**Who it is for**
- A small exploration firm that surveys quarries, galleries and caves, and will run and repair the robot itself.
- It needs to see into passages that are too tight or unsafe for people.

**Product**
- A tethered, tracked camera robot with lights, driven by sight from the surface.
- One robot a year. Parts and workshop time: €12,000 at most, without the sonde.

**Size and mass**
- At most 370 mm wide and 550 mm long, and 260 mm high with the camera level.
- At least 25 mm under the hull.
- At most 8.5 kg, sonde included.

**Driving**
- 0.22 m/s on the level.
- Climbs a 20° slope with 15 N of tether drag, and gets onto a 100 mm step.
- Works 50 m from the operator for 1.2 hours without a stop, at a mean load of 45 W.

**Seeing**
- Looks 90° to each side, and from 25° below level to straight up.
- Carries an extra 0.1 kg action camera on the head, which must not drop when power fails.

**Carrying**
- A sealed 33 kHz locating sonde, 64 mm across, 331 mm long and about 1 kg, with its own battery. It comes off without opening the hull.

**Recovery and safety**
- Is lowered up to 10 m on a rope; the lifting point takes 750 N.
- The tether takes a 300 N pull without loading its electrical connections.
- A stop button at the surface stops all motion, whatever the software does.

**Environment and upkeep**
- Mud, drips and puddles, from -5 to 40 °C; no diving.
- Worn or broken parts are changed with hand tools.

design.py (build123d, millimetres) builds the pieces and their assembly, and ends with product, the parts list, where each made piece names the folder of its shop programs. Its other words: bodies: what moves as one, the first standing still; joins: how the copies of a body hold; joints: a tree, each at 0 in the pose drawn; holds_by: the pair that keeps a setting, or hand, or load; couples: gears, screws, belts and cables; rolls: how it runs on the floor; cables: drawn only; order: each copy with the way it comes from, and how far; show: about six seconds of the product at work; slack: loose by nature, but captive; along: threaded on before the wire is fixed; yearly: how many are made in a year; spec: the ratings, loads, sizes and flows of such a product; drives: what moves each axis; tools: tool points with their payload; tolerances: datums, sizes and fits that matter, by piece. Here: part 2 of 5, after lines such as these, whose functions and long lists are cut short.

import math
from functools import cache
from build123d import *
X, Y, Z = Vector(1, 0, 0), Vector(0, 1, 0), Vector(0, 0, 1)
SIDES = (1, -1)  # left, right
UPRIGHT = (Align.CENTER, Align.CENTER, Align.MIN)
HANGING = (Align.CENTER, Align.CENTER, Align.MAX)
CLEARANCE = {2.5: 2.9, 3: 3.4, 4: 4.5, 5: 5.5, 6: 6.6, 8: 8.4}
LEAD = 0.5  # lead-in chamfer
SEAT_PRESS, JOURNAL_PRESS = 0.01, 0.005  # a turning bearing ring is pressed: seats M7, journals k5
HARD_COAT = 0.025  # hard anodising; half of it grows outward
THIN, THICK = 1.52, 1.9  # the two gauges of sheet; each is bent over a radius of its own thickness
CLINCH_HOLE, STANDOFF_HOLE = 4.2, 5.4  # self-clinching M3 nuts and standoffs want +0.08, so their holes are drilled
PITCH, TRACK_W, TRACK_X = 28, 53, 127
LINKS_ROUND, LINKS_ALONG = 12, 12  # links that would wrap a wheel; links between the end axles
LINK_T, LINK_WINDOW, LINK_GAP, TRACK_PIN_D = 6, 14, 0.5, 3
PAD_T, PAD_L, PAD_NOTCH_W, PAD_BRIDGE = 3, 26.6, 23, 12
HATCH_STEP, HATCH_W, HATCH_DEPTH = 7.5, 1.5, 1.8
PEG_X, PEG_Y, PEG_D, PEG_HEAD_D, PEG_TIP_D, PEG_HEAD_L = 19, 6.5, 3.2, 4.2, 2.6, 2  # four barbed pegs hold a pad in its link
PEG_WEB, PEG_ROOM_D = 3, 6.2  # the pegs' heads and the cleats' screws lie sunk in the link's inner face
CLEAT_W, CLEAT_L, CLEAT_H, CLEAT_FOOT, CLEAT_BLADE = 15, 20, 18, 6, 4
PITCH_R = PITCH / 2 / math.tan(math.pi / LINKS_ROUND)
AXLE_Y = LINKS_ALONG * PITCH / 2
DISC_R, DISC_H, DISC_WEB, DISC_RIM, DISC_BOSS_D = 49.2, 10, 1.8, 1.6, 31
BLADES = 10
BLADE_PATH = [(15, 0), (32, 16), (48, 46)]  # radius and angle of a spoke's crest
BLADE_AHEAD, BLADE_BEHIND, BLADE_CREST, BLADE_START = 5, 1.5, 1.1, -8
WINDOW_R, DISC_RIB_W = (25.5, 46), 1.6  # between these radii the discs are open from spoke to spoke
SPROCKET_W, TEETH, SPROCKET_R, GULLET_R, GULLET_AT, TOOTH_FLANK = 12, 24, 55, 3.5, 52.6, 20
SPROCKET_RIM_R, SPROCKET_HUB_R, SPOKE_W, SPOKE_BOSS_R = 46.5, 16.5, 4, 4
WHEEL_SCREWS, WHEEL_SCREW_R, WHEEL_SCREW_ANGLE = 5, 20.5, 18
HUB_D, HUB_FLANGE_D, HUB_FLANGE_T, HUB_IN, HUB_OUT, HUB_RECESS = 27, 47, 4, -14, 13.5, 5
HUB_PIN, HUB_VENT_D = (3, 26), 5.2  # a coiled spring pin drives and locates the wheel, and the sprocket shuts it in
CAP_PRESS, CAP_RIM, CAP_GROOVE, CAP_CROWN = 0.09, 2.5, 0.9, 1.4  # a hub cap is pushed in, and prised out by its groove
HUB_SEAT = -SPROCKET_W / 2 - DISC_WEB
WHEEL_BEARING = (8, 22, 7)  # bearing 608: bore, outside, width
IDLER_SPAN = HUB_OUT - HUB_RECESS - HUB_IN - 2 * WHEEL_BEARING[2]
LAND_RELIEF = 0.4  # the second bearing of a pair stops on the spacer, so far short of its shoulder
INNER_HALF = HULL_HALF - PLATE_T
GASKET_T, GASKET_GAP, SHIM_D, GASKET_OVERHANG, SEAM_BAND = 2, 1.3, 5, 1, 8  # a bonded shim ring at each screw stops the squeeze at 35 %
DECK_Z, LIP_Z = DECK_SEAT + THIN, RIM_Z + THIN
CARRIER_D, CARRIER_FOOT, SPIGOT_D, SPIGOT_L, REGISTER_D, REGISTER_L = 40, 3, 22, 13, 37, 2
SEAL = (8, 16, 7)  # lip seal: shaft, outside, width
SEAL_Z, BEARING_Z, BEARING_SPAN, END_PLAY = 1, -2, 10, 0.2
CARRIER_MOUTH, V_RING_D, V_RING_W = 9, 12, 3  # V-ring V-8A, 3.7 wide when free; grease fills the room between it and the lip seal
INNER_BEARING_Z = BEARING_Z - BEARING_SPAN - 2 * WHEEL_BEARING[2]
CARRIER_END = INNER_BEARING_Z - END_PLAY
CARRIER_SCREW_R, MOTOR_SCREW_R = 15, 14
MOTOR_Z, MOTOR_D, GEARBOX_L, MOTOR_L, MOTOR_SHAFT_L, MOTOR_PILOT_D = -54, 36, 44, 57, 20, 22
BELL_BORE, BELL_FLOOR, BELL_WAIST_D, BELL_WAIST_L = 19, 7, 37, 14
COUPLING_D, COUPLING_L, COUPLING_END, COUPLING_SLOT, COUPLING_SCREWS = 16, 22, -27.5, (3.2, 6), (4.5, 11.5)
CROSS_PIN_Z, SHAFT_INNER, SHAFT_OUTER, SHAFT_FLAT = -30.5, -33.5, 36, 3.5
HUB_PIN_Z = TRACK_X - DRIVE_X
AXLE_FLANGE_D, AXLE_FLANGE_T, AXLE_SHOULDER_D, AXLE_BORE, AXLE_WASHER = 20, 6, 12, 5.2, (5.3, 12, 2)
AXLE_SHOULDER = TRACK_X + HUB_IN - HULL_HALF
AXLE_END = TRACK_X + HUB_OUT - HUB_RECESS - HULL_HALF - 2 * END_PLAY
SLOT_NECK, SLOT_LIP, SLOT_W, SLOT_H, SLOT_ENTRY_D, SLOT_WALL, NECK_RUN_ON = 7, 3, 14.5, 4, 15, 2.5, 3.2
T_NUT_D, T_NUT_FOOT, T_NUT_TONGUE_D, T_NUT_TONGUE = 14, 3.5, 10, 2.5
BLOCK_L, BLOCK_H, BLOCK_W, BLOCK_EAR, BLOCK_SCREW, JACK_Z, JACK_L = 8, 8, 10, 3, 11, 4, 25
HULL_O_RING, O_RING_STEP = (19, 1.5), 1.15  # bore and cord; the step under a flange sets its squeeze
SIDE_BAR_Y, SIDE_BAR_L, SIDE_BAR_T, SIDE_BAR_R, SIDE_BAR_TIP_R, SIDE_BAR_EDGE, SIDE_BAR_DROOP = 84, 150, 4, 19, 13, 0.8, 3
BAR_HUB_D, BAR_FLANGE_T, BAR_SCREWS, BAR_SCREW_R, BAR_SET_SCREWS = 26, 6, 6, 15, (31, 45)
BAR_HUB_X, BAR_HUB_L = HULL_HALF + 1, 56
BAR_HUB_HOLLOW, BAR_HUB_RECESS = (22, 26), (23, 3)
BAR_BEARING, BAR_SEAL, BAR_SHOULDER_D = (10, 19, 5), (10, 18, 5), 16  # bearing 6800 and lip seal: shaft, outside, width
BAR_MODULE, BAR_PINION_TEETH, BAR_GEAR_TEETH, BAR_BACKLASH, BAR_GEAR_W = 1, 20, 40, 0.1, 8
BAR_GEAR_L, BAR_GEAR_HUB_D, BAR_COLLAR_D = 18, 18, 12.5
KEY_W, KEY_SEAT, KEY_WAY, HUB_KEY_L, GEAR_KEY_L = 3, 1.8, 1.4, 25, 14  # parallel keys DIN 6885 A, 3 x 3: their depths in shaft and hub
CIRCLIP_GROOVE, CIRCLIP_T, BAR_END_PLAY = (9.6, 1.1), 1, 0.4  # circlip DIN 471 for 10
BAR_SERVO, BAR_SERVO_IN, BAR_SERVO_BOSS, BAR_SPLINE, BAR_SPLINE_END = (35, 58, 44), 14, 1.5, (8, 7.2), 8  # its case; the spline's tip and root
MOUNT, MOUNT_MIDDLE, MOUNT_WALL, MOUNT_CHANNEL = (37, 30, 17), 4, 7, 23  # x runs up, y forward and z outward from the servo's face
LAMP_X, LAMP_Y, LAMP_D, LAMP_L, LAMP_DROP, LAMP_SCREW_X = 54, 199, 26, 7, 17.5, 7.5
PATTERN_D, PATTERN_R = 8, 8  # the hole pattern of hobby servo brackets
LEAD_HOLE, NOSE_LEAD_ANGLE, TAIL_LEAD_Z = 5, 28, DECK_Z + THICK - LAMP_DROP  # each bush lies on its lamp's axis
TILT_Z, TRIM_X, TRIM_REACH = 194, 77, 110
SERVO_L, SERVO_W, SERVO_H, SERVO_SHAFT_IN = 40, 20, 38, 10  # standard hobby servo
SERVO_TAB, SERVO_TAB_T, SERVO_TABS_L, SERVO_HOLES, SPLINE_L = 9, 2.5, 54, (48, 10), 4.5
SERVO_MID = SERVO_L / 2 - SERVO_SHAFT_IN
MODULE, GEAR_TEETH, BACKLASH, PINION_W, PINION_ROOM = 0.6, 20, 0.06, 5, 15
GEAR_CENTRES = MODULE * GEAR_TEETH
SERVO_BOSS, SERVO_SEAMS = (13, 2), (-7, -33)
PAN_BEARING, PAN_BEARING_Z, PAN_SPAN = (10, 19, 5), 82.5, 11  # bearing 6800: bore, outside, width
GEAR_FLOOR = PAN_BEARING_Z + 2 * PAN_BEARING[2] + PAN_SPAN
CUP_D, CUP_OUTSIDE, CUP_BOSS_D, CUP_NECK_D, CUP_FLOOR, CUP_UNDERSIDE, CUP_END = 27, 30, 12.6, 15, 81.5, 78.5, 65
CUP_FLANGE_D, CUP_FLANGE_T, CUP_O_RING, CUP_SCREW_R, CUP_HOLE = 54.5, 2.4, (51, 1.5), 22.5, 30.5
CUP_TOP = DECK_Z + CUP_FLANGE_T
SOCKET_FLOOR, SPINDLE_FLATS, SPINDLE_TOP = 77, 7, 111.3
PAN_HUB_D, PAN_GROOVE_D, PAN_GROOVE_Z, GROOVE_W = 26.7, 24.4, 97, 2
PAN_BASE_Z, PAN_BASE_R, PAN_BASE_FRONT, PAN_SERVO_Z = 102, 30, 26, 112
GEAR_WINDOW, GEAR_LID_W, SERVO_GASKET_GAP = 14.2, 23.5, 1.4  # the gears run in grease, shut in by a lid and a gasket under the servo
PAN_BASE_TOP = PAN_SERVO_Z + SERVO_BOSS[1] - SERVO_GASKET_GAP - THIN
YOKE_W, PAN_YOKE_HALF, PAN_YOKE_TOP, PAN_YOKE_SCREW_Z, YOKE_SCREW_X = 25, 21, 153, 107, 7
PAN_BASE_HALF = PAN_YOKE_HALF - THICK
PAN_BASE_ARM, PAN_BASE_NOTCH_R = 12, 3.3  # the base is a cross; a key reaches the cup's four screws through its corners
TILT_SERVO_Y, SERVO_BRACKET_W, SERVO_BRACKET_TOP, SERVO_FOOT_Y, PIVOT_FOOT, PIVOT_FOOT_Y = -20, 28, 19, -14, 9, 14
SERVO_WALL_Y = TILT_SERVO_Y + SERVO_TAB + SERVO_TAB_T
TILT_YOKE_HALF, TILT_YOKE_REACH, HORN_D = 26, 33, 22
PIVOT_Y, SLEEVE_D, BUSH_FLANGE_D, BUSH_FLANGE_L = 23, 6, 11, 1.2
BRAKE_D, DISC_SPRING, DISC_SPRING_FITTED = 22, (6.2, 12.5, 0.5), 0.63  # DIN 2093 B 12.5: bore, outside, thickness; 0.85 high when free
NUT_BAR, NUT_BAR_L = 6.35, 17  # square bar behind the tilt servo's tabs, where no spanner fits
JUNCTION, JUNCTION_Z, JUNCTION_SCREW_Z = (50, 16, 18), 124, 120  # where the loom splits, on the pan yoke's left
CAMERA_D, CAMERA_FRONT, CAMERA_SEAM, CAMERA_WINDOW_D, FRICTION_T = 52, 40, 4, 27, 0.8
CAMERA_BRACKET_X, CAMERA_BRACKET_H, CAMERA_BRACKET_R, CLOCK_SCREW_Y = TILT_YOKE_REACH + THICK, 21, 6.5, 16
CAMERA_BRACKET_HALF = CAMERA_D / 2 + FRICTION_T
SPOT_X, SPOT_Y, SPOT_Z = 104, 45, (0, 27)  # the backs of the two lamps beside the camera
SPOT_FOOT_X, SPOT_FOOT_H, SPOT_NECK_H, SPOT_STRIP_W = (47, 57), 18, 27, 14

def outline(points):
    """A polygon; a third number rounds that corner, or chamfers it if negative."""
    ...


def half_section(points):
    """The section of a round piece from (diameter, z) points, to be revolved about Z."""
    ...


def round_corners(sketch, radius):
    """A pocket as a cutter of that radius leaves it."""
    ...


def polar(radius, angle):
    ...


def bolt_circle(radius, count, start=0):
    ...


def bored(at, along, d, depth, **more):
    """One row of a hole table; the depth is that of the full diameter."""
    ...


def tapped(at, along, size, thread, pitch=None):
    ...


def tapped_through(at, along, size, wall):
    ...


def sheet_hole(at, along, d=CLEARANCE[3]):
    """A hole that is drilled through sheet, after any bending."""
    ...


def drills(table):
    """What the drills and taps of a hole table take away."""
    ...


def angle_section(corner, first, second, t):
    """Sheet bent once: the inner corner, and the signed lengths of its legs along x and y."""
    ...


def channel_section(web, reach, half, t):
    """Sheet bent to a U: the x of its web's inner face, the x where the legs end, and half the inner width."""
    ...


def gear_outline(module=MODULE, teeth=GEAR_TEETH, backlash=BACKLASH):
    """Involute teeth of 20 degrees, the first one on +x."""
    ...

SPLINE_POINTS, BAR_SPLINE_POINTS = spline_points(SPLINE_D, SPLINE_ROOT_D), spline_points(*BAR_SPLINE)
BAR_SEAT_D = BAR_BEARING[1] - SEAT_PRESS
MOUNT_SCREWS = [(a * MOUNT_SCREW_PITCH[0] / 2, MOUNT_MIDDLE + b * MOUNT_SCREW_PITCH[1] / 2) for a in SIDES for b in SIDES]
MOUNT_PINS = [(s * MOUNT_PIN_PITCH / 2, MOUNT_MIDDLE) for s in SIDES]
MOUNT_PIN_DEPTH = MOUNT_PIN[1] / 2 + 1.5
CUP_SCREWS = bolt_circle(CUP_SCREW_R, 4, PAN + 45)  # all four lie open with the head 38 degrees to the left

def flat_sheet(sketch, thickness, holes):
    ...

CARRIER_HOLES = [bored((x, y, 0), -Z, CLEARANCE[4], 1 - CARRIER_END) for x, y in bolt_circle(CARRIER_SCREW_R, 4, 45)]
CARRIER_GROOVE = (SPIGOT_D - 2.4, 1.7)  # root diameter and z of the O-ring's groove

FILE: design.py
@cache
def make_bearing_carrier():
    seat, spigot, register, (root, groove) = WHEEL_BEARING[1], SPIGOT_D - 0.05, REGISTER_D - 0.05, CARRIER_GROOVE
    with BuildPart() as carrier:
        revolve(half_section([(seat, CARRIER_END, -LEAD), (register, CARRIER_END, -LEAD), (register, -CARRIER_FOOT),
                              (CARRIER_D, -CARRIER_FOOT), (CARRIER_D, 0, -LEAD), (spigot, 0), (spigot, groove), (root, groove),
                              (root, groove + GROOVE_W), (spigot, groove + GROOVE_W), (spigot, SPIGOT_L, -1), (CARRIER_MOUTH, SPIGOT_L),
                              (CARRIER_MOUTH, SEAL_Z + SEAL[2]), (SEAL[1], SEAL_Z + SEAL[2]), (SEAL[1], BEARING_Z + 1, -LEAD), (19, BEARING_Z + 1),
                              (19, BEARING_Z), (seat, BEARING_Z)]), Axis.Z)
        add(drills(CARRIER_HOLES), mode=Mode.SUBTRACT)
    return carrier.part


BELL_L = CARRIER_END - MOTOR_Z
BELL_TAPS = [tapped((x, y, BELL_L), -Z, 4, 10) for x, y in bolt_circle(CARRIER_SCREW_R, 4, 45)]


@cache
def make_motor_bell():
    """Origin on the gearbox's face."""
    with BuildPart() as bell:
        revolve(half_section([(MOTOR_PILOT_D + 0.05, 0, -LEAD), (BELL_WAIST_D, 0, -LEAD), (BELL_WAIST_D, BELL_WAIST_L),
                              (CARRIER_D, BELL_WAIST_L, -LEAD), (CARRIER_D, BELL_L + REGISTER_L), (REGISTER_D, BELL_L + REGISTER_L, -LEAD),
                              (REGISTER_D, BELL_L), (BELL_BORE, BELL_L), (BELL_BORE, 2.5), (MOTOR_PILOT_D + 0.05, 2.5)]), Axis.Z)
        with Locations((0, 0, BELL_L)):
            with PolarLocations(MOTOR_SCREW_R, 4):
                CounterBoreHole(CLEARANCE[3] / 2, 3, BELL_L - BELL_FLOOR)
        add(drills(BELL_TAPS), mode=Mode.SUBTRACT)
    return bell.part


SHAFT_HOLES = [bored((0, 4, CROSS_PIN_Z), -Y, 2.8, 10, ream=2.98), bored((0, 4, HUB_PIN_Z), -Y, HUB_PIN[0], 10)]


JOURNAL_D, SEAL_LAND_D = WHEEL_BEARING[0] + JOURNAL_PRESS, WHEEL_BEARING[0] - 0.02
SHAFT_COLLAR = (INNER_BEARING_Z + WHEEL_BEARING[2], BEARING_Z - WHEEL_BEARING[2])


def shaft_blank(stock=0):
    """The shaft as turned, with so much on the diameters that are ground."""
    tail, journal, land, (inner, outer) = WHEEL_BEARING[0] - 0.2, JOURNAL_D + stock, SEAL_LAND_D + stock, SHAFT_COLLAR
    with BuildPart() as blank:
        revolve(half_section([(0, SHAFT_INNER), (tail, SHAFT_INNER, -LEAD), (tail, INNER_BEARING_Z - 1), (journal, INNER_BEARING_Z), (journal, inner),
                              (11.5, inner), (11.5, outer), (journal, outer), (journal, BEARING_Z), (land, BEARING_Z + 1), (land, SHAFT_OUTER, -LEAD),
                              (0, SHAFT_OUTER)]), Axis.Z)
    return blank.part


@cache
def make_drive_shaft():
    """The land of the lip seal is hardened."""
    with BuildPart() as shaft:
        add(shaft_blank())
        add(drills(SHAFT_HOLES), mode=Mode.SUBTRACT)
    return shaft.part


COUPLING_HOLES = [bored((COUPLING_D / 2, 0, z), -X, 3.3, 7.5, tap=4, tap_depth=6, pitch=0.7) for z in COUPLING_SCREWS]


@cache
def make_coupling():
    """Two set screws hold it on the flat of the motor's shaft; its slot drives the cross pin of the drive shaft."""
    with BuildPart() as coupling:
        revolve(half_section([(8, 0, -LEAD), (COUPLING_D, 0, -LEAD), (COUPLING_D, COUPLING_L, -LEAD), (8, COUPLING_L, -LEAD)]), Axis.Z)
        with Locations((0, 0, COUPLING_L)):
            Box(COUPLING_SLOT[0], COUPLING_D, COUPLING_SLOT[1], align=HANGING, mode=Mode.SUBTRACT)
        add(drills(COUPLING_HOLES), mode=Mode.SUBTRACT)
    return coupling.part


WHEEL_SCREW_PLACES = bolt_circle(WHEEL_SCREW_R, WHEEL_SCREWS, WHEEL_SCREW_ANGLE)
HUB_FLANGE_HOLES = [tapped_through((x, y, HUB_SEAT), -Z, 3, HUB_FLANGE_T) for x, y in WHEEL_SCREW_PLACES]
HUB_PIN_HOLE = bored((0, HUB_D / 2, 0), -Y, HUB_PIN[0], HUB_D + 2)
HUB_STOP, CAP_SEAT = SHAFT_OUTER - HUB_PIN_Z + LEAD, WHEEL_BEARING[1] - SEAT_PRESS


def hub(bore, holes):
    body, back = HUB_D - 0.05, HUB_SEAT - HUB_FLANGE_T
    with BuildPart() as part:
        revolve(half_section([(body, HUB_IN, -LEAD), (body, back), (HUB_FLANGE_D, back, -LEAD), (HUB_FLANGE_D, HUB_SEAT), (body, HUB_SEAT),
                              (body, HUB_OUT, -LEAD), (bore[0][0], HUB_OUT, -LEAD), *bore]), Axis.Z)
        add(drills(holes), mode=Mode.SUBTRACT)
    return part.part


@cache
def make_drive_hub():
    """Its bore is deeper than the shaft is long, so that it slides until the two holes of the pin line up."""
    floor, d = HUB_OUT - HUB_RECESS, WHEEL_BEARING[0]
    return hub([(CAP_SEAT, floor), (HUB_VENT_D, floor), (HUB_VENT_D, HUB_STOP), (d, HUB_STOP), (d, HUB_IN, -LEAD)], [*HUB_FLANGE_HOLES, HUB_PIN_HOLE])


IDLER_LAND = (HUB_IN + WHEEL_BEARING[2], HUB_IN + WHEEL_BEARING[2] + IDLER_SPAN - LAND_RELIEF)


@cache
def make_idler_hub():
    inner, outer = IDLER_LAND
    return hub([(CAP_SEAT, outer), (19.5, outer), (19.5, inner), (CAP_SEAT, inner), (CAP_SEAT, HUB_IN, -LEAD)], HUB_FLANGE_HOLES)


CAP_NECK_D, CAP_ROOM = 23, (17, 2.6)


@cache
def make_hub_cap():
    """Origin on the hub's end."""
    spigot, rim, neck, (room, ceiling) = CAP_SEAT + CAP_PRESS, HUB_D - 0.3, CAP_RIM + CAP_GROOVE, CAP_ROOM
    with BuildPart() as cap:
        revolve(half_section([(room, 1 - HUB_RECESS), (spigot, 1 - HUB_RECESS, -LEAD), (spigot, 0), (rim, 0), (rim, CAP_RIM), (CAP_NECK_D, CAP_RIM),
                              (CAP_NECK_D, neck), (rim, neck), (rim, neck + CAP_CROWN, 1), (0, neck + CAP_CROWN), (0, ceiling), (room, ceiling)]), Axis.Z)
    return cap.part


def sleeve(bore, outside, length):
    with BuildPart() as ring:
        revolve(half_section([(bore, 0, -0.3), (outside, 0), (outside, length), (bore, length, -0.3)]), Axis.Z)
    return ring.part


@cache
def make_idler_spacer():
    return sleeve(8.2, 11, IDLER_SPAN)


@cache
def make_pan_spacer():
    return sleeve(10.2, 12.5, PAN_SPAN)


AXLE_D = WHEEL_BEARING[0] - 0.015


@cache
def make_idler_axle():
    """The axle screw passes through it, and clamps bearings, spacer and flange to the side plate."""
    with BuildPart() as axle:
        revolve(half_section([(AXLE_BORE, 0), (AXLE_FLANGE_D, 0, -0.3), (AXLE_FLANGE_D, AXLE_FLANGE_T, -0.3), (AXLE_SHOULDER_D, AXLE_FLANGE_T),
                              (AXLE_SHOULDER_D, AXLE_SHOULDER), (AXLE_D, AXLE_SHOULDER), (AXLE_D, AXLE_END, -LEAD), (AXLE_BORE, AXLE_END)]), Axis.Z)
    return axle.part


T_NUT_HOLE, T_NUT_FLATS = tapped_through((0, 0, T_NUT_TONGUE), -Z, 5, T_NUT_TONGUE + T_NUT_FOOT), SLOT_NECK - 0.1


@cache
def nut_blank():
    with BuildPart() as blank:
        revolve(half_section([(0, -T_NUT_FOOT), (T_NUT_D, -T_NUT_FOOT, -0.3), (T_NUT_D, 0), (T_NUT_TONGUE_D, 0), (T_NUT_TONGUE_D, T_NUT_TONGUE),
                              (0, T_NUT_TONGUE)]), Axis.Z)
    return blank.part


@cache
def make_axle_nut():
    """Origin on the face that bears on the slot's lips; its tongue lies along y."""
    with BuildPart() as nut:
        add(nut_blank())
        with Locations(*[(s * T_NUT_FLATS, 0) for s in SIDES]):
            Box(T_NUT_FLATS, T_NUT_D, T_NUT_TONGUE, align=UPRIGHT, mode=Mode.SUBTRACT)
        add(drills([T_NUT_HOLE]), mode=Mode.SUBTRACT)
    return nut.part


JACK_HOLE = tapped_through((0, BLOCK_L / 2, JACK_Z), -Y, 4, BLOCK_L)
BLOCK_HOLES = [bored((s * BLOCK_SCREW, 0, BLOCK_EAR), -Z, CLEARANCE[3], BLOCK_EAR + 1) for s in SIDES]


@cache
def make_tension_block():
    """Origin on the side plate, over the slot's entry hole; the jack bolt lies along y."""
    ear, half = BLOCK_SCREW + BLOCK_L / 2, BLOCK_W / 2
    with BuildPart() as block:
        extrude(Plane.XZ * outline([(-ear, 0), (ear, 0), (ear, BLOCK_EAR), (half, BLOCK_EAR, 2.5), (half, BLOCK_H, 2), (-half, BLOCK_H, 2),
                                    (-half, BLOCK_EAR, 2.5), (-ear, BLOCK_EAR)]), BLOCK_L / 2, both=True)
        add(drills([JACK_HOLE, *BLOCK_HOLES]), mode=Mode.SUBTRACT)
    return block.part


# ---------------------------------------------------------------- side bars

BAR_JOURNAL_D = BAR_BEARING[0] - 0.015
BAR_SHAFT_D, BAR_SHAFT_END = BAR_JOURNAL_D - HARD_COAT, BAR_HUB_X + BAR_HUB_L - BAR_HUB_RECESS[1]  # the seals run on its coat
KEY_FLOOR, KEY_ROOF = BAR_BEARING[0] / 2 - KEY_SEAT, BAR_BEARING[0] / 2 + KEY_WAY
BAR_GEAR_X, HUB_KEY_X = INNER_HALF - BAR_GEAR_L, BAR_HUB_X + sum(BAR_SET_SCREWS) / 2 + 1
GEAR_KEY_X = BAR_GEAR_X + BAR_GEAR_L / 2
KEY_SEATS = [(-HUB_KEY_X, HUB_KEY_L), (GEAR_KEY_X, GEAR_KEY_L), (HUB_KEY_X, HUB_KEY_L)]  # middle and length
CIRCLIP_X = (BAR_GEAR_X - CIRCLIP_T, BAR_END_PLAY - INNER_HALF)  # one lies behind the gear, the other inside the right bearing
CIRCLIP_GROOVES = [(z + (CIRCLIP_T - CIRCLIP_GROOVE[1]) / 2, z + (CIRCLIP_T + CIRCLIP_GROOVE[1]) / 2) for z in CIRCLIP_X]


@cache
def bar_shaft_blank(stock=0):
    """With so much stock a side for grinding."""
    d, lead = BAR_SHAFT_D + 2 * stock, 1 + stock
    with BuildPart() as blank:
        revolve(half_section([(0, -BAR_SHAFT_END), (d, -BAR_SHAFT_END, -lead), (d, BAR_SHAFT_END, -lead), (0, BAR_SHAFT_END)]), Axis.Z)
        for near, far in CIRCLIP_GROOVES:
            revolve(half_section([(CIRCLIP_GROOVE[0], near), (BAR_COLLAR_D, near), (BAR_COLLAR_D, far), (CIRCLIP_GROOVE[0], far)]), Axis.Z, mode=Mode.SUBTRACT)
    return blank.part


@cache
def make_bar_shaft():
    """Origin in its middle. It has one diameter, so that it slides out of the hull to either side."""
    with BuildPart() as shaft:
        add(bar_shaft_blank())
        with BuildSketch(Plane.YZ.offset(KEY_FLOOR)):
            for z, length in KEY_SEATS:
                with Locations((0, z)):
                    SlotOverall(length, KEY_W, rotation=90)
        extrude(amount=KEY_W, mode=Mode.SUBTRACT)
    return shaft.part


def keyway(length):
    with BuildPart() as way:
        Box(KEY_ROOF, KEY_W, length, align=(Align.MIN, Align.CENTER, Align.MIN))
    return way.part


BAR_GEAR_TEETH_Z = (BAR_GEAR_L - 1 - BAR_GEAR_W, BAR_GEAR_L - 1)


@cache
def bar_gear_blank():
    (first, last), tip, bore = BAR_GEAR_TEETH_Z, BAR_MODULE * (BAR_GEAR_TEETH + 2), BAR_BEARING[0]
    with BuildPart() as blank:
        revolve(half_section([(bore, 0, -LEAD), (BAR_GEAR_HUB_D, 0, -LEAD), (BAR_GEAR_HUB_D, first), (tip, first), (tip, last), (BAR_COLLAR_D, last),
                              (BAR_COLLAR_D, BAR_GEAR_L), (bore, BAR_GEAR_L, -0.3)]), Axis.Z)
    return blank.part


@cache
def make_bar_gear():
    """Its collar bears on the inner ring of the left bearing."""
    with BuildPart() as gear:
        add(bar_gear_blank())
        with BuildSketch(Plane.XY.offset(BAR_GEAR_TEETH_Z[0])):
            Circle(BAR_MODULE * BAR_GEAR_TEETH)
            add(gear_outline(BAR_MODULE, BAR_GEAR_TEETH, BAR_BACKLASH), mode=Mode.SUBTRACT)
        extrude(amount=BAR_GEAR_W, mode=Mode.SUBTRACT)
        add(keyway(BAR_GEAR_L), mode=Mode.SUBTRACT)
    return gear.part


MOUNT_BEARING_Z = MOUNT_WALL - BAR_BEARING[2]
BAR_PINION_TEETH_Z, BAR_PINION_SHOULDERS = (MOUNT_WALL + LEAD, MOUNT[2] - LEAD), (MOUNT_WALL, MOUNT[2] - END_PLAY)
BAR_PINION_ENDS, BAR_PINION_SPLINE, BAR_PINION_BORE = (MOUNT_BEARING_Z + LEAD, MOUNT[2] + BAR_BEARING[2] - LEAD), BAR_SPLINE_END + LEAD, 8.2


@cache
def bar_pinion_blank(stock=0):
    """The pinion as turned, with so much on the journals that are ground."""
    (first, last), (start, end), root = BAR_PINION_TEETH_Z, BAR_PINION_ENDS, BAR_SPLINE[1]
    tip, journal, (inner, outer) = BAR_MODULE * (BAR_PINION_TEETH + 2), BAR_JOURNAL_D + stock, BAR_PINION_SHOULDERS
    with BuildPart() as blank:
        revolve(half_section([(root, start), (journal, start, -0.3), (journal, inner), (BAR_COLLAR_D, inner), (BAR_COLLAR_D, first), (tip, first), (tip, last),
                              (BAR_COLLAR_D, last), (BAR_COLLAR_D, outer), (journal, outer), (journal, end, -0.3), (BAR_PINION_BORE, end),
                              (BAR_PINION_BORE, BAR_PINION_SPLINE), (root, BAR_PINION_SPLINE)]), Axis.Z)
    return blank.part


@cache
def make_bar_pinion():
    """Origin on the servo's face. It runs in two bearings of its own, so that the servo's spline bears torque alone."""
    first, last = BAR_PINION_TEETH_Z
    with BuildPart() as pinion:
        add(bar_pinion_blank())
        with BuildSketch(Plane.XY.offset(first)):
            Circle(BAR_MODULE * BAR_PINION_TEETH)
            add(gear_outline(BAR_MODULE, BAR_PINION_TEETH, BAR_BACKLASH), mode=Mode.SUBTRACT)
        extrude(amount=last - first, mode=Mode.SUBTRACT)
        extrude(outline(BAR_SPLINE_POINTS), BAR_PINION_SPLINE, dir=Z, mode=Mode.SUBTRACT)
    return pinion.part


MOUNT_PIN_HOLES = [bored((x, y, MOUNT[2]), -Z, 2.9, MOUNT_PIN_DEPTH, ream=2.98) for x, y in MOUNT_PINS]

@cache
def make_bar_servo_mount():
    """Origin on the servo's face. Its two rails are dowelled to the side plate, and four screws go through both into the servo."""
    width, length, height = MOUNT
    with BuildPart() as mount:
        with BuildSketch():
            with Locations((0, MOUNT_MIDDLE)):
                RectangleRounded(width, length, 3)
            Circle(BAR_SHOULDER_D / 2, mode=Mode.SUBTRACT)
            with Locations(*MOUNT_SCREWS):
                Circle(CLEARANCE[3] / 2, mode=Mode.SUBTRACT)
        extrude(amount=height)
        with Locations((0, MOUNT_MIDDLE, MOUNT_WALL)):
            Box(MOUNT_CHANNEL, length, height, align=UPRIGHT, mode=Mode.SUBTRACT)
        with Locations((0, 0, MOUNT_WALL)):
            CounterSinkHole(BAR_SEAT_D / 2, BAR_SEAT_D / 2 + 0.3, BAR_BEARING[2], 90)
        add(drills(MOUNT_PIN_HOLES), mode=Mode.SUBTRACT)
    return mount.part


BAR_SCREW_PLACES = bolt_circle(BAR_SCREW_R, BAR_SCREWS, 30)
BAR_HUB_HOLES = [tapped_through((x, y, BAR_HUB_L), -Z, 3, BAR_FLANGE_T) for x, y in BAR_SCREW_PLACES] \
    + [bored((BAR_HUB_D / 2, 0, z), -X, 4.2, 12, tap=5, tap_depth=10.5, pitch=0.8) for z in BAR_SET_SCREWS]


@cache
def bar_hub_blank():
    neck, bore, (hollow, depth), (recess, sunk) = BAR_HUB_L - BAR_FLANGE_T, BAR_BEARING[0], BAR_HUB_HOLLOW, BAR_HUB_RECESS
    with BuildPart() as blank:
        revolve(half_section([(hollow, 0), (BAR_HUB_D, 0, -LEAD), (BAR_HUB_D, neck), (2 * SIDE_BAR_R, neck, -LEAD), (2 * SIDE_BAR_R, BAR_HUB_L, -LEAD),
                              (recess, BAR_HUB_L), (recess, BAR_HUB_L - sunk), (bore, BAR_HUB_L - sunk), (bore, depth, -LEAD), (hollow, depth)]), Axis.Z)
    return blank.part


@cache
def make_bar_hub():
    """Its set screws bear on the key; its hollow is packed with grease, which keeps mud from the seal."""
    with BuildPart() as part:
        add(bar_hub_blank())
        add(keyway(BAR_HUB_L), mode=Mode.SUBTRACT)
        add(drills(BAR_HUB_HOLES), mode=Mode.SUBTRACT)
    return part.part


@cache
def make_side_bar():
    """It reaches along +y from its hub."""
    taper = math.degrees(math.asin((SIDE_BAR_R - SIDE_BAR_TIP_R) / SIDE_BAR_L))
    (x0, y0), (x1, y1) = polar(SIDE_BAR_R, taper), polar(SIDE_BAR_TIP_R, taper)
    with BuildPart() as bar:
        with BuildSketch():
            with BuildLine():
                Line((x0, y0), (x1, SIDE_BAR_L + y1))
                ThreePointArc((x1, SIDE_BAR_L + y1), (0, SIDE_BAR_L + SIDE_BAR_TIP_R), (-x1, SIDE_BAR_L + y1))
                Line((-x1, SIDE_BAR_L + y1), (-x0, y0))
                ThreePointArc((-x0, y0), (0, -SIDE_BAR_R), (x0, y0))
            make_face()
        extrude(amount=SIDE_BAR_T)
        chamfer(bar.edges().group_by(Axis.Z)[-1], SIDE_BAR_EDGE)
        with Locations(*BAR_SCREW_PLACES):
            Hole(CLEARANCE[3] / 2)
    return bar.part


# ---------------------------------------------------------------- wheels and tracks

def disc_blank():
    with BuildPart() as disc:
        revolve(half_section([(HUB_D + 0.3, 0, -0.4), (2 * DISC_R, 0), (2 * DISC_R, DISC_H, 0.8), (2 * (DISC_R - DISC_RIM), DISC_H),
                              (2 * (DISC_R - DISC_RIM), DISC_WEB), (HUB_D + 0.3, DISC_WEB)]), Axis.Z)
    return disc.part


def blade_section(z, ahead, behind):
    """A swirl spoke at height z, so many millimetres to each side of its crest."""
    edge = lambda side: [polar(r, a + math.degrees(side * (0.6 + r / 80) / r)) for r, a in BLADE_PATH]
    front, back = edge(ahead), edge(-behind)
    with BuildSketch(Plane.XY.offset(z), mode=Mode.PRIVATE) as section:
        with BuildLine():
            ThreePointArc(*front)
            Line(front[-1], back[-1])
            ThreePointArc(*back[::-1])
            Line(back[0], front[0])
        make_face()
    return section.sketch


def disc_windows():
    with BuildSketch(mode=Mode.PRIVATE) as ring:
        Circle(WINDOW_R[1])
        Circle(WINDOW_R[0], mode=Mode.SUBTRACT)
    return ring.sketch


@cache
def make_outer_wheel_disc():
    with BuildPart() as blade:
        loft([blade_section(0, BLADE_AHEAD, BLADE_BEHIND), blade_section(DISC_H - 0.6, BLADE_CREST, BLADE_CREST)], ruled=True)
    with BuildPart() as disc:
        add(disc_blank())
        extrude(disc_windows(), DISC_WEB, dir=Z, mode=Mode.SUBTRACT)
        revolve(half_section([(HUB_D + 0.3, DISC_WEB), (DISC_BOSS_D, DISC_WEB), (DISC_BOSS_D, DISC_H), (HUB_D + 0.3, DISC_H)]), Axis.Z)
        with PolarLocations(0, BLADES, BLADE_START):
            add(blade.part)
        with Locations(*[(x, y, DISC_H) for x, y in WHEEL_SCREW_PLACES]):
            CounterBoreHole(CLEARANCE[3] / 2, 3.3, DISC_H - DISC_WEB)
    return disc.part


@cache
def make_inner_wheel_disc():
    with BuildPart() as disc:
        add(disc_blank())
        extrude(disc_windows(), DISC_WEB, dir=Z, mode=Mode.SUBTRACT)
        with BuildSketch():
            with PolarLocations((HUB_FLANGE_D / 2 + DISC_R) / 2, BLADES):
                Rectangle(DISC_R - HUB_FLANGE_D / 2 - 2, DISC_RIB_W)
        extrude(amount=DISC_H - 3)
        with Locations(*[(x, -y) for x, y in WHEEL_SCREW_PLACES]):
            Hole(CLEARANCE[3] / 2)
    return disc.part


@cache
def make_sprocket():
    """Its gullets take the links' pins and cross bars in turn."""
    x, y = polar(GULLET_R, 90 + TOOTH_FLANK)
    with BuildSketch() as gullet:
        Circle(GULLET_R)
        add(outline([(x, y), (x, -y), (6, -y - (6 - x) * math.tan(math.radians(TOOTH_FLANK))), (6, y + (6 - x) * math.tan(math.radians(TOOTH_FLANK)))]))
    with BuildSketch() as windows:
        Circle(SPROCKET_RIM_R)
        Circle(SPROCKET_HUB_R, mode=Mode.SUBTRACT)
        with PolarLocations(WHEEL_SCREW_R, WHEEL_SCREWS, WHEEL_SCREW_ANGLE):
            Circle(SPOKE_BOSS_R + 0.5, mode=Mode.SUBTRACT)
            Rectangle(SPROCKET_R, SPOKE_W, align=(Align.MIN, Align.CENTER), mode=Mode.SUBTRACT)
    with BuildPart() as sprocket:
        with BuildSketch():
            Circle(SPROCKET_R)
            with PolarLocations(GULLET_AT, TEETH):
                add(gullet.sketch, mode=Mode.SUBTRACT)
            for window in windows.faces():
                add(round_corners(window, 5), mode=Mode.SUBTRACT)
            Circle(HUB_D / 2 + 0.05, mode=Mode.SUBTRACT)
            with Locations(*WHEEL_SCREW_PLACES):
                Circle(CLEARANCE[3] / 2, mode=Mode.SUBTRACT)
        extrude(amount=SPROCKET_W / 2, both=True)
    return sprocket.part


def link_places():
    """Each link's middle, from the rear of the top run forward and round; z points outward."""
    half = [Pos(0, AXLE_Y - k * PITCH, PITCH_R) for k in range(LINKS_ALONG)]
    half += [Pos(0, -AXLE_Y, 0) * Rot(360 / LINKS_ROUND * k, 0, 0) * Pos(0, 0, PITCH_R) for k in range(LINKS_ROUND // 2)]
    return half + [Rot(180, 0, 0) * place for place in half]


PEGS = [(a * PEG_X, b * PEG_Y) for a in SIDES for b in SIDES]


@cache
def make_link_track():
    """A closed chain of moulded links: two side blocks with interleaved knuckles, a cross bar, and a headed steel pin in a barrel."""
    lane, end = (TRACK_W - LINK_WINDOW + 2 * LINK_GAP) / 8, PITCH / 2
    with BuildPart() as link:
        with Locations(*[(s * (TRACK_W + LINK_WINDOW) / 4, 0) for s in SIDES]):
            Box((TRACK_W - LINK_WINDOW) / 2, PITCH - LINK_T - 2 * LINK_GAP, LINK_T)
        for k in range(4):
            for s in SIDES:
                with BuildSketch(Plane.YZ.offset(s * (LINK_WINDOW / 2 + k * lane))):
                    with Locations(((end if k % 2 else -end) / 2, 0)):
                        SlotCenterToCenter(end, LINK_T)
                extrude(amount=s * (lane - LINK_GAP))
        Cylinder(LINK_T / 2 - 0.01, LINK_WINDOW, rotation=(0, 90, 0))
        with Locations((0, -end)):
            Cylinder(LINK_T / 2 - 0.6, LINK_WINDOW, rotation=(0, 90, 0))
            Cylinder(TRACK_PIN_D / 2, TRACK_W + 1, rotation=(0, 90, 0))
            with Locations(*[(s * (TRACK_W / 2 + 1), 0) for s in SIDES]):
                Cylinder(2.6, 1.4, rotation=(0, 90, 0))
        with Locations(*[Plane((x, y, -LINK_T / 2), z_dir=-Z) for x, y in PEGS]):
            CounterBoreHole(PEG_D / 2, PEG_ROOM_D / 2, LINK_T - PEG_WEB, LINK_T)
    with BuildPart() as track:
        with Locations(*link_places()):
            add(link.part)
    return track.part


def hatch_lines():
    """The tread's grooves as (angle, distance from the pad's middle)."""
    return [(angle, (k + 0.5) * HATCH_STEP) for angle in (45, -45) for k in range(-4, 4)]


@cache
def make_tread_pad():
    """Origin on the link. Its pegs are pulled through the link's holes, and their heads spring out behind them."""
    with BuildPart() as peg:
        revolve(half_section([(0, 0), (PEG_D, 0), (PEG_D, -PEG_WEB), (PEG_HEAD_D, -PEG_WEB), (PEG_HEAD_D, -PEG_WEB - LEAD),
                              (PEG_TIP_D, -PEG_WEB - PEG_HEAD_L), (0, -PEG_WEB - PEG_HEAD_L)]), Axis.Z)
    with BuildSketch() as plan:
        RectangleRounded(TRACK_W, PAD_L, 2)
        with Locations(*[(0, s * (PAD_BRIDGE + PAD_L) / 2) for s in SIDES]):
            RectangleRounded(PAD_NOTCH_W, PAD_L, 2, mode=Mode.SUBTRACT)
    with BuildSketch() as diamonds:
        add(plan.sketch)
        with Locations(*[Rot(0, 0, angle) * Pos(0, away) for angle, away in hatch_lines()]):
            Rectangle(2 * TRACK_W, HATCH_W, mode=Mode.SUBTRACT)
    with BuildPart() as pad:
        extrude(plan.sketch, PAD_T - HATCH_DEPTH, dir=Z)
        extrude([face for face in diamonds.faces() if face.area > HATCH_W ** 2], PAD_T, dir=Z)
        with Locations(*PEGS):
            add(peg.part)
    return pad.part


CLEAT_HOLES = [tapped_through((s * PEG_Y, 0, CLEAT_W / 2), Y, 3, CLEAT_FOOT) for s in SIDES]


@cache
def make_cleat():
    """Its section lies in x and y, with the foot on y = 0. A pair takes the place of a pad, each on two screws through the link."""
    foot, blade = CLEAT_L / 2, CLEAT_BLADE / 2
    with BuildPart() as cleat:
        extrude(outline([(-foot, 0), (foot, 0), (foot, CLEAT_FOOT, 1), (blade + 1, CLEAT_FOOT, 1.5), (blade, CLEAT_H, 1), (-blade, CLEAT_H, 1),
                         (-blade - 1, CLEAT_FOOT, 1.5), (-foot, CLEAT_FOOT, 1)]), CLEAT_W, dir=Z)
        add(drills(CLEAT_HOLES), mode=Mode.SUBTRACT)
    return cleat.part


# ---------------------------------------------------------------- head

SERVO_TAB_HOLES = [(SERVO_MID + a * SERVO_HOLES[0] / 2, b * SERVO_HOLES[1] / 2) for a in SIDES for b in SIDES]
PAN_SERVO_SCREWS = [(x - GEAR_CENTRES, y) for x, y in SERVO_TAB_HOLES]
POST_TOP = PAN_SERVO_Z + SERVO_TAB
PAN_YOKE_SCREWS = [(a * YOKE_SCREW_X, s) for s in SIDES for a in SIDES]
PAN_BASE_SIDE_HOLES = [tapped((x, s * PAN_BASE_HALF, PAN_YOKE_SCREW_Z), -s * Y, 3, 5.5) for x, s in PAN_YOKE_SCREWS]
PAN_BASE_POST_HOLES = [tapped((x, y, POST_TOP), -Z, 3, 7) for x, y in PAN_SERVO_SCREWS]


SPINDLE_END = SOCKET_FLOOR + LEAD
SUNK_HEAD, CUP_SINK = 6.72, 6.9  # ISO 10642 M3, and its countersink
CUP_THREAD = tapped((0, 0, SOCKET_FLOOR), -Z, 4, 7)
CUP_HOLES = [bored((x, y, CUP_TOP), -Z, CLEARANCE[3], CUP_FLANGE_T + 1, countersink=CUP_SINK) for x, y in CUP_SCREWS]


@cache
def pan_cup_blank():
    step, rebate = CUP_O_RING[0], DECK_Z + O_RING_STEP
    with BuildPart() as blank:
        revolve(half_section([(0, CUP_END), (CUP_NECK_D, CUP_END, -1), (CUP_NECK_D, CUP_UNDERSIDE, 2), (CUP_OUTSIDE, CUP_UNDERSIDE, -1), (CUP_OUTSIDE, DECK_Z),
                              (step, DECK_Z), (step, rebate), (CUP_FLANGE_D, rebate), (CUP_FLANGE_D, CUP_TOP), (CUP_D, CUP_TOP, -0.8),
                              (CUP_D, PAN_BEARING_Z), (0, PAN_BEARING_Z)]), Axis.Z)
    return blank.part


@cache
def make_pan_cup():
    """Origin on the pan axis. Its flange seals on the rear deck and holds that down; four screws free the whole head."""
    with BuildPart() as cup:
        add(pan_cup_blank())
        with BuildSketch(Plane.XY.offset(CUP_FLOOR)):
            Circle(CUP_D / 2)
            Circle(CUP_BOSS_D / 2, mode=Mode.SUBTRACT)
        extrude(amount=PAN_BEARING_Z - CUP_FLOOR, mode=Mode.SUBTRACT)
        with BuildSketch(Plane.XY.offset(SOCKET_FLOOR)):
            SlotOverall(PAN_BEARING[0] + 0.03, SPINDLE_FLATS + 0.04)
        extrude(amount=PAN_BEARING_Z - SOCKET_FLOOR, mode=Mode.SUBTRACT)
        with Locations(*[row["at"] for row in CUP_HOLES]):
            CounterSinkHole(CLEARANCE[3] / 2, CUP_SINK / 2, CUP_FLANGE_T, 90)
        add(drills([CUP_THREAD]), mode=Mode.SUBTRACT)
    return cup.part


PAN_LAND = (PAN_BEARING_Z + PAN_BEARING[2], GEAR_FLOOR - PAN_BEARING[2] - LAND_RELIEF)


@cache
def pan_base_blank():
    seat, (lower, upper), groove_top = PAN_BEARING[1] - SEAT_PRESS, PAN_LAND, PAN_GROOVE_Z + GROOVE_W
    mouth, shoulder = PAN_BEARING[1] + 1, PAN_BEARING[1] - 2
    with BuildPart() as blank:
        revolve(half_section([(seat, PAN_BEARING_Z, -0.4), (PAN_HUB_D, PAN_BEARING_Z, -0.4), (PAN_HUB_D, PAN_GROOVE_Z), (PAN_GROOVE_D, PAN_GROOVE_Z),
                              (PAN_GROOVE_D, groove_top), (PAN_HUB_D, groove_top), (PAN_HUB_D, PAN_BASE_Z), (2 * PAN_BASE_R, PAN_BASE_Z),
                              (2 * PAN_BASE_R, POST_TOP), (mouth, POST_TOP), (mouth, GEAR_FLOOR + LEAD), (seat, GEAR_FLOOR), (seat, upper),
                              (shoulder, upper), (shoulder, lower), (seat, lower)]), Axis.Z)
    return blank.part


@cache
def make_pan_base():
    """Origin on the pan axis. Its hub hangs in the cup; two posts carry the pan servo over the gear pocket."""
    with BuildPart() as base:
        add(pan_base_blank())
        with Locations((PAN_BASE_FRONT, 0)):
            Box(2 * PAN_BASE_R, 2 * PAN_BASE_HALF, POST_TOP, align=(Align.MAX, Align.CENTER, Align.MIN), mode=Mode.INTERSECT)
        with BuildSketch(Plane.XY.offset(PAN_BASE_Z)):
            with GridLocations(2 * PAN_BASE_ARM + PAN_BASE_R, 2 * PAN_BASE_ARM + PAN_BASE_R, 2, 2):
                RectangleRounded(PAN_BASE_R, PAN_BASE_R, PAN_BASE_NOTCH_R)
        extrude(amount=POST_TOP - PAN_BASE_Z, mode=Mode.SUBTRACT)
        with Locations((SERVO_MID - GEAR_CENTRES, 0, PAN_BASE_TOP)):
            Box(SERVO_L + 0.6, 2 * PAN_BASE_R, POST_TOP, align=UPRIGHT, mode=Mode.SUBTRACT)
        with Locations((-GEAR_CENTRES, 0, GEAR_FLOOR)):
            Cylinder(PINION_ROOM / 2, PAN_BASE_TOP - GEAR_FLOOR, align=UPRIGHT, mode=Mode.SUBTRACT)
        add(drills(PAN_BASE_SIDE_HOLES + PAN_BASE_POST_HOLES), mode=Mode.SUBTRACT)
    return base.part


def gear_cover(width, thickness):
    """Origin on the pan axis; both gears pass through its window."""
    with BuildSketch() as plan:
        with Locations((SERVO_MID - GEAR_CENTRES, 0)):
            RectangleRounded(SERVO_L, width, 1.5)
        with Locations((-GEAR_CENTRES / 2, 0)):
            SlotCenterToCenter(GEAR_CENTRES, GEAR_WINDOW, mode=Mode.SUBTRACT)
    return flat_sheet(plan.sketch, thickness, [])


@cache
def make_gear_lid():
    return gear_cover(GEAR_LID_W, THIN)


@cache
def make_servo_gasket():
    return gear_cover(SERVO_W, GASKET_T)


GEAR_TIP_D = MODULE * (GEAR_TEETH + 2)
SPINDLE_D, SPINDLE_BORE = PAN_BEARING[0] - 0.015, 4.2


@cache
def spindle_blank(stock=0):
    """The spindle as turned, with so much on the journal that is ground."""
    with BuildPart() as blank:
        revolve(half_section([(SPINDLE_BORE, SPINDLE_END), (SPINDLE_D + stock, SPINDLE_END, -LEAD), (SPINDLE_D + stock, GEAR_FLOOR), (GEAR_TIP_D, GEAR_FLOOR),
                              (GEAR_TIP_D, SPINDLE_TOP, -0.3), (SPINDLE_BORE, SPINDLE_TOP)]), Axis.Z)
    return blank.part


SPINDLE_TANG = PAN_BEARING_Z + 0.3 - SPINDLE_END


@cache
def make_pan_spindle():
    """The fixed gear that the pinion runs round; its tang sits in the cup's socket, and a screw from above clamps it there with the bearings."""
    with BuildPart() as spindle:
        add(spindle_blank())
        with BuildSketch(Plane.XY.offset(GEAR_FLOOR)):
            Circle(GEAR_TIP_D)
            add(gear_outline(), mode=Mode.SUBTRACT)
        extrude(amount=SPINDLE_TOP - GEAR_FLOOR, mode=Mode.SUBTRACT)
        with BuildSketch(Plane.XY.offset(SPINDLE_END)):
            Circle(GEAR_TIP_D)
            SlotOverall(SPINDLE_D - 0.03, SPINDLE_FLATS, mode=Mode.SUBTRACT)
        extrude(amount=SPINDLE_TANG, mode=Mode.SUBTRACT)
    return spindle.part


@cache
def make_pan_pinion():
    with BuildPart() as pinion:
        with BuildSketch():
            add(gear_outline())
            add(outline(SPLINE_POINTS), mode=Mode.SUBTRACT)
        extrude(amount=PINION_W)
    return pinion.part


SERVO_FOOT_SCREWS = [(s * YOKE_SCREW_X, SERVO_FOOT_Y) for s in SIDES]
PIVOT_FOOT_SCREWS = [(s * YOKE_SCREW_X, PIVOT_FOOT_Y) for s in SIDES]
JUNCTION_SCREW_X = [s * YOKE_SCREW_X for s in SIDES]
PAN_YOKE_HOLES = [sheet_hole((x, y, PAN_YOKE_TOP), -Z) for x, y in SERVO_FOOT_SCREWS + PIVOT_FOOT_SCREWS] \
    + [sheet_hole((x, PAN_YOKE_HALF, JUNCTION_SCREW_Z), -Y) for x in JUNCTION_SCREW_X]


@cache
def make_pan_yoke():
    with BuildPart() as yoke:
        section = channel_section(PAN_YOKE_TOP - THICK, PAN_BASE_Z + LEAD, PAN_BASE_HALF, THICK)
        extrude(Plane(Vector(), Z, -X) * section, YOKE_W / 2, both=True)
        fillet(yoke.edges().filter_by(Axis.Y).group_by(Axis.Z)[0], 4)
        with Locations(*[Plane.XZ.shift_origin((s * YOKE_SCREW_X, 0, PAN_YOKE_SCREW_Z)) for s in SIDES]):
            Hole(CLEARANCE[3] / 2)
        add(drills(PAN_YOKE_HOLES), mode=Mode.SUBTRACT)
    return yoke.part


TILT_SERVO_SCREWS = [(y, TILT_Z - x) for x, y in SERVO_TAB_HOLES]
FOOT_TOP = PAN_YOKE_TOP + THICK
SERVO_BRACKET_HOLES = [sheet_hole((x, SERVO_WALL_Y, z), Y) for x, z in TILT_SERVO_SCREWS] + [sheet_hole((x, y, PAN_YOKE_TOP), Z) for x, y in SERVO_FOOT_SCREWS]


@cache
def make_tilt_servo_bracket():
    with BuildPart() as bracket:
        section = angle_section((SERVO_WALL_Y, FOOT_TOP), -PAN_YOKE_HALF - SERVO_WALL_Y, TILT_Z + SERVO_BRACKET_TOP - FOOT_TOP, THICK)
        extrude(Plane.YZ * section, SERVO_BRACKET_W / 2, both=True)
        fillet(bracket.edges().filter_by(Axis.Y).group_by(Axis.Z)[-1], 4)
        fillet(bracket.edges().filter_by(Axis.Z).group_by(Axis.Y)[0], 2)
        with Locations((0, SERVO_WALL_Y, TILT_Z - SERVO_MID)):
            Box(SERVO_W + 0.6, 3 * THICK, SERVO_L + 0.6, mode=Mode.SUBTRACT)
        add(drills(SERVO_BRACKET_HOLES), mode=Mode.SUBTRACT)
    return bracket.part


NUT_BAR_HOLES = [tapped_through((s * SERVO_HOLES[1] / 2, -NUT_BAR / 2, 0), Y, 3, NUT_BAR) for s in SIDES]


@cache
def make_servo_nut_bar():
    with BuildPart() as bar:
        Box(NUT_BAR_L, NUT_BAR, NUT_BAR)
        add(drills(NUT_BAR_HOLES), mode=Mode.SUBTRACT)
    return bar.part


PIVOT_WALL_Y = PIVOT_Y - THICK
PIVOT_BRACKET_HOLES = [sheet_hole((0, PIVOT_Y, TILT_Z), -Y, CLINCH_HOLE)] + [sheet_hole((x, y, PAN_YOKE_TOP), Z) for x, y in PIVOT_FOOT_SCREWS]


@cache
def make_tilt_pivot_bracket():
    with BuildPart() as bracket:
        section = angle_section((PIVOT_WALL_Y, FOOT_TOP), PIVOT_FOOT - PIVOT_WALL_Y, TILT_Z + YOKE_W / 2 - FOOT_TOP, THICK)
        extrude(Plane.YZ * section, YOKE_W / 2, both=True)
        fillet(bracket.edges().filter_by(Axis.Y).group_by(Axis.Z)[-1], YOKE_W / 2 - 0.5)
        fillet(bracket.edges().filter_by(Axis.Z).group_by(Axis.Y)[0], 2)
        add(drills(PIVOT_BRACKET_HOLES), mode=Mode.SUBTRACT)
    return bracket.part


HORN_SCREWS = bolt_circle(PATTERN_R, 4)
TILT_YOKE_HOLES = [bored((0, TILT_YOKE_HALF + THICK, 0), -Y, PATTERN_D - 0.2, THICK + 2, ream=PATTERN_D),
                   sheet_hole((CAMERA_BRACKET_X, CLOCK_SCREW_Y, 0), -X)]


@cache
def make_tilt_yoke():
    """Origin on the tilt axis."""
    with BuildPart() as yoke:
        extrude(channel_section(TILT_YOKE_REACH, -YOKE_W / 2, TILT_YOKE_HALF, THICK), YOKE_W / 2, both=True)
        fillet(yoke.edges().filter_by(Axis.Y).group_by(Axis.X)[0], YOKE_W / 2 - 0.5)
        with Locations(Plane.XZ.offset(TILT_YOKE_HALF)):
            Hole(PATTERN_D / 2, 2 * THICK)
            with Locations(*HORN_SCREWS):
                Hole(CLEARANCE[2.5] / 2, 2 * THICK)
        with Locations(Plane.YZ.offset(TILT_YOKE_REACH)):
            Hole(CLEARANCE[6] / 2, 2 * THICK)
        add(drills(TILT_YOKE_HOLES), mode=Mode.SUBTRACT)
    return yoke.part


BRAKE_T, SPRING_SEAT = TILT_YOKE_HALF - PIVOT_Y, TILT_YOKE_HALF + THICK + BUSH_FLANGE_L
SLEEVE_L = SPRING_SEAT + 2 * DISC_SPRING_FITTED - PIVOT_Y


@cache
def make_pivot_bush():
    """Origin on the yoke's outer face; the disc springs bear on its flange."""
    with BuildPart() as bush:
        revolve(half_section([(SLEEVE_D, -BUSH_FLANGE_L, -0.3), (BUSH_FLANGE_D, -BUSH_FLANGE_L, -0.3), (BUSH_FLANGE_D, 0), (PATTERN_D + 0.03, 0),
                              (PATTERN_D + 0.03, THICK - 0.2, -0.3), (SLEEVE_D, THICK - 0.2, -0.3)]), Axis.Z)
    return bush.part


@cache
def make_pivot_sleeve():
    """Origin on the pivot bracket; a screw clamps it there, and its length sets the disc springs."""
    d = SLEEVE_D - 0.05
    with BuildPart() as pivot:
        revolve(half_section([(3.1, 0), (d, 0), (d, SLEEVE_L), (9, SLEEVE_L), (9, SLEEVE_L + 1, -0.3), (3.1, SLEEVE_L + 1)]), Axis.Z)
    return pivot.part


CAMERA_BRACKET_HOLES = [sheet_hole((x, CAMERA_BRACKET_HALF + THICK, 0), -Y) for x in SPOT_FOOT_X]


@cache
def make_camera_bracket():
    """Origin on the tilt axis."""
    web, half, r = CAMERA_BRACKET_X + THICK, CAMERA_BRACKET_H / 2, CAMERA_BRACKET_R
    with BuildPart() as bracket:
        extrude(channel_section(web, TRIM_X + r, CAMERA_BRACKET_HALF, THICK), half, both=True)
        side = outline([(0, -half), (web + 2 * THICK, -half), (TRIM_X + r, 0.6 - r, r - 0.3), (TRIM_X + r, r - 0.6, r - 0.3), (web + 2 * THICK, half),
                        (0, half)])
        extrude(Plane.XZ * side, CAMERA_D, both=True, mode=Mode.INTERSECT)
        with Locations(Plane.XZ.shift_origin((TRIM_X, 0, 0))):
            Hole(4.2 / 2)
        with Locations(Plane.YZ.offset(web)):
            Hole(CLEARANCE[6] / 2, 2 * THICK)
            with Locations((CLOCK_SCREW_Y, 0)):
                Hole(CLEARANCE[3] / 2, 2 * THICK)
        add(drills(CAMERA_BRACKET_HOLES), mode=Mode.SUBTRACT)
    return bracket.part


SPOT_FOOT_Y = CAMERA_BRACKET_HALF + 2 * THICK


@cache
def make_spot_bracket():
    """Origin on the tilt axis; its upright strip holds the two lamps beside the camera."""
    back, rear, low, (first, last) = SPOT_X - THICK, SPOT_FOOT_X[0] - 6, -SPOT_FOOT_H / 2, SPOT_Z
    near, far, neck, end = SPOT_Y - SPOT_STRIP_W / 2, SPOT_Y + SPOT_STRIP_W / 2, SPOT_NECK_H - SPOT_FOOT_H / 2, LAMP_SCREW_X + 4.5
    with BuildPart() as bracket:
        extrude(angle_section((back, SPOT_FOOT_Y), rear - back, far - SPOT_FOOT_Y, THICK), last + end, both=True)
        foot = outline([(rear, low, 4), (SPOT_X, low), (SPOT_X, neck), (TRIM_X, neck, 8), (SPOT_FOOT_X[1], -low, 8), (rear, -low, 4)])
        strip = outline([(0, low), (near, low), (near, first - end, 2), (far, first - end, 4), (far, last + end, 4), (near, last + end, 4), (near, neck, 2),
                         (0, neck)])
        with BuildPart(mode=Mode.INTERSECT):
            extrude(Plane.XZ * foot, SPOT_FOOT_Y, dir=Y)
            extrude(Plane.YZ.offset(back - THICK) * strip, 2 * THICK, dir=X)
        with Locations(Plane.XZ.offset(-SPOT_FOOT_Y)):
            with Locations(*[(x, 0) for x in SPOT_FOOT_X]):
                Hole(CLEARANCE[3] / 2, 2 * THICK)
            with Locations((TRIM_X, 0)):
                Hole(5, 2 * THICK)
        with Locations(*[Plane.YZ.offset(SPOT_X).shift_origin((SPOT_X, SPOT_Y, z)) for z in SPOT_Z]):
            Hole(LEAD_HOLE / 2, 2 * THICK)
            with Locations(*[(0, s * LAMP_SCREW_X) for s in SIDES]):
                Hole(CLEARANCE[3] / 2, 2 * THICK)
    return bracket.part

# ---------------------------------------------------------------- bought units

def turned(points):
    with BuildPart() as part:
        revolve(half_section(points), Axis.Z)
    return part.part


MOTOR_SCREW_PLACES = bolt_circle(MOTOR_SCREW_R, 4)
MOTOR_BACK = -GEARBOX_L - MOTOR_L


@cache
def make_gearmotor():
    """Planetary gearmotor of the 36 mm class: pilot 22, four M3 on a circle of 28. Origin on its face."""
    with BuildPart() as motor:
        revolve(half_section([(8.1, -8), (8.1, 2), (MOTOR_PILOT_D, 2, -0.3), (MOTOR_PILOT_D, 0), (MOTOR_D, 0, -LEAD), (MOTOR_D, -GEARBOX_L, -LEAD),
                              (MOTOR_D - 3, -GEARBOX_L), (MOTOR_D - 0.4, -GEARBOX_L - 2), (MOTOR_D - 0.4, MOTOR_BACK, 1.5), (13, MOTOR_BACK),
                              (13, MOTOR_BACK - 3, 1), (0, MOTOR_BACK - 3), (0, -8)]), Axis.Z)
        with Locations(*MOTOR_SCREW_PLACES):
            Hole(3 / 2, 7)
        with Locations(*[(s * 12.5, 0, MOTOR_BACK) for s in SIDES]):
            Box(0.6, 4.8, 4, align=HANGING)
    return motor.part


@cache
def make_gearmotor_shaft():
    with BuildPart() as shaft:
        revolve(half_section([(0, -8), (7.99, -8), (7.99, MOTOR_SHAFT_L, -LEAD), (0, MOTOR_SHAFT_L)]), Axis.Z)
        with Locations((SHAFT_FLAT, 0, 5)):
            Box(8, 8, MOTOR_SHAFT_L, align=(Align.MIN, Align.CENTER, Align.MIN), mode=Mode.SUBTRACT)
    return shaft.part


@cache
def make_lip_seal(size):
    bore, outside, width = size
    return turned([(outside + 0.2, 0), (outside + 0.2, width, -0.4), (bore + 0.6, width), (bore + 0.6, 3.5), (bore - 0.4, 2), (bore + 1, 0.8),
                   (bore + 3, 0.8), (bore + 3, width - 2), (outside - 2, width - 2), (outside - 2, 0)])


@cache
def make_v_ring():
    """Origin on the face that its lip runs on."""
    bore = SEAL[0] - 0.6
    return turned([(bore, 0.9), (V_RING_D - 0.4, -0.2), (V_RING_D, 0.2), (bore + 1.8, 1.1), (V_RING_D, 1.3), (V_RING_D - 0.4, V_RING_W), (bore, V_RING_W)])


@cache
def make_bar_servo():
    """Origin on the output's axis, at the face of its case; the case reaches along +y."""
    width, length, depth = BAR_SERVO
    with BuildPart() as case:
        with BuildSketch():
            with Locations((0, length / 2 - BAR_SERVO_IN)):
                RectangleRounded(width, length, 3)
        extrude(amount=-depth)
        Cylinder((BAR_SHOULDER_D - 0.1) / 2, BAR_SERVO_BOSS, align=UPRIGHT)
        with Locations((0, 0, BAR_SERVO_BOSS)):
            Hole(4.55, 6)
        with Locations(*MOUNT_SCREWS):
            Hole(3 / 2, 8)
    return case.part

@cache
def make_bar_servo_output():
    with BuildPart() as output:
        with Locations((0, 0, MOUNT_BEARING_Z)):
            Cylinder(4.5, 6 + MOUNT_BEARING_Z - BAR_SERVO_BOSS, align=HANGING)
        extrude(Plane.XY.offset(MOUNT_BEARING_Z) * outline(BAR_SPLINE_POINTS), BAR_SPLINE_END - MOUNT_BEARING_Z, dir=Z)
    return output.part


SERVO_RIBS = (-30, -13)


@cache
def make_servo(ribbed=False):
    """Origin on the output's axis, at the face of its boss; the case reaches along +x."""
    with BuildPart() as case:
        with BuildSketch(Plane.XY.offset(-SERVO_BOSS[1])):
            with Locations((SERVO_MID, 0)):
                RectangleRounded(SERVO_L, SERVO_W, 1.5)
        extrude(amount=SERVO_BOSS[1] - SERVO_H)
        with BuildSketch(Plane.XY.offset(-SERVO_TAB)):
            with Locations((SERVO_MID, 0)):
                RectangleRounded(SERVO_TABS_L, SERVO_W - 1, 3)
            with Locations(*SERVO_TAB_HOLES):
                Circle(CLEARANCE[3] / 2, mode=Mode.SUBTRACT)
        extrude(amount=-SERVO_TAB_T)
        Cylinder(SERVO_BOSS[0] / 2, SERVO_BOSS[1], align=HANGING)
        for z in SERVO_SEAMS:
            with BuildSketch(Plane.XY.offset(z)):
                with Locations((SERVO_MID, 0)):
                    Rectangle(SERVO_L + 2, SERVO_W + 2)
                    RectangleRounded(SERVO_L - 0.6, SERVO_W - 0.6, 1.2, mode=Mode.SUBTRACT)
            extrude(amount=0.4, mode=Mode.SUBTRACT)
        Hole(4.05, 4)
        if ribbed:
            with BuildSketch(Plane.XY.offset(SERVO_RIBS[0])):
                with Locations((SERVO_MID, 0)):
                    Rectangle(SERVO_L + 2, SERVO_W + 2)
                    Rectangle(SERVO_L - 4, SERVO_W - 4, mode=Mode.SUBTRACT)
            extrude(amount=SERVO_RIBS[1] - SERVO_RIBS[0], mode=Mode.SUBTRACT)
    return case.part
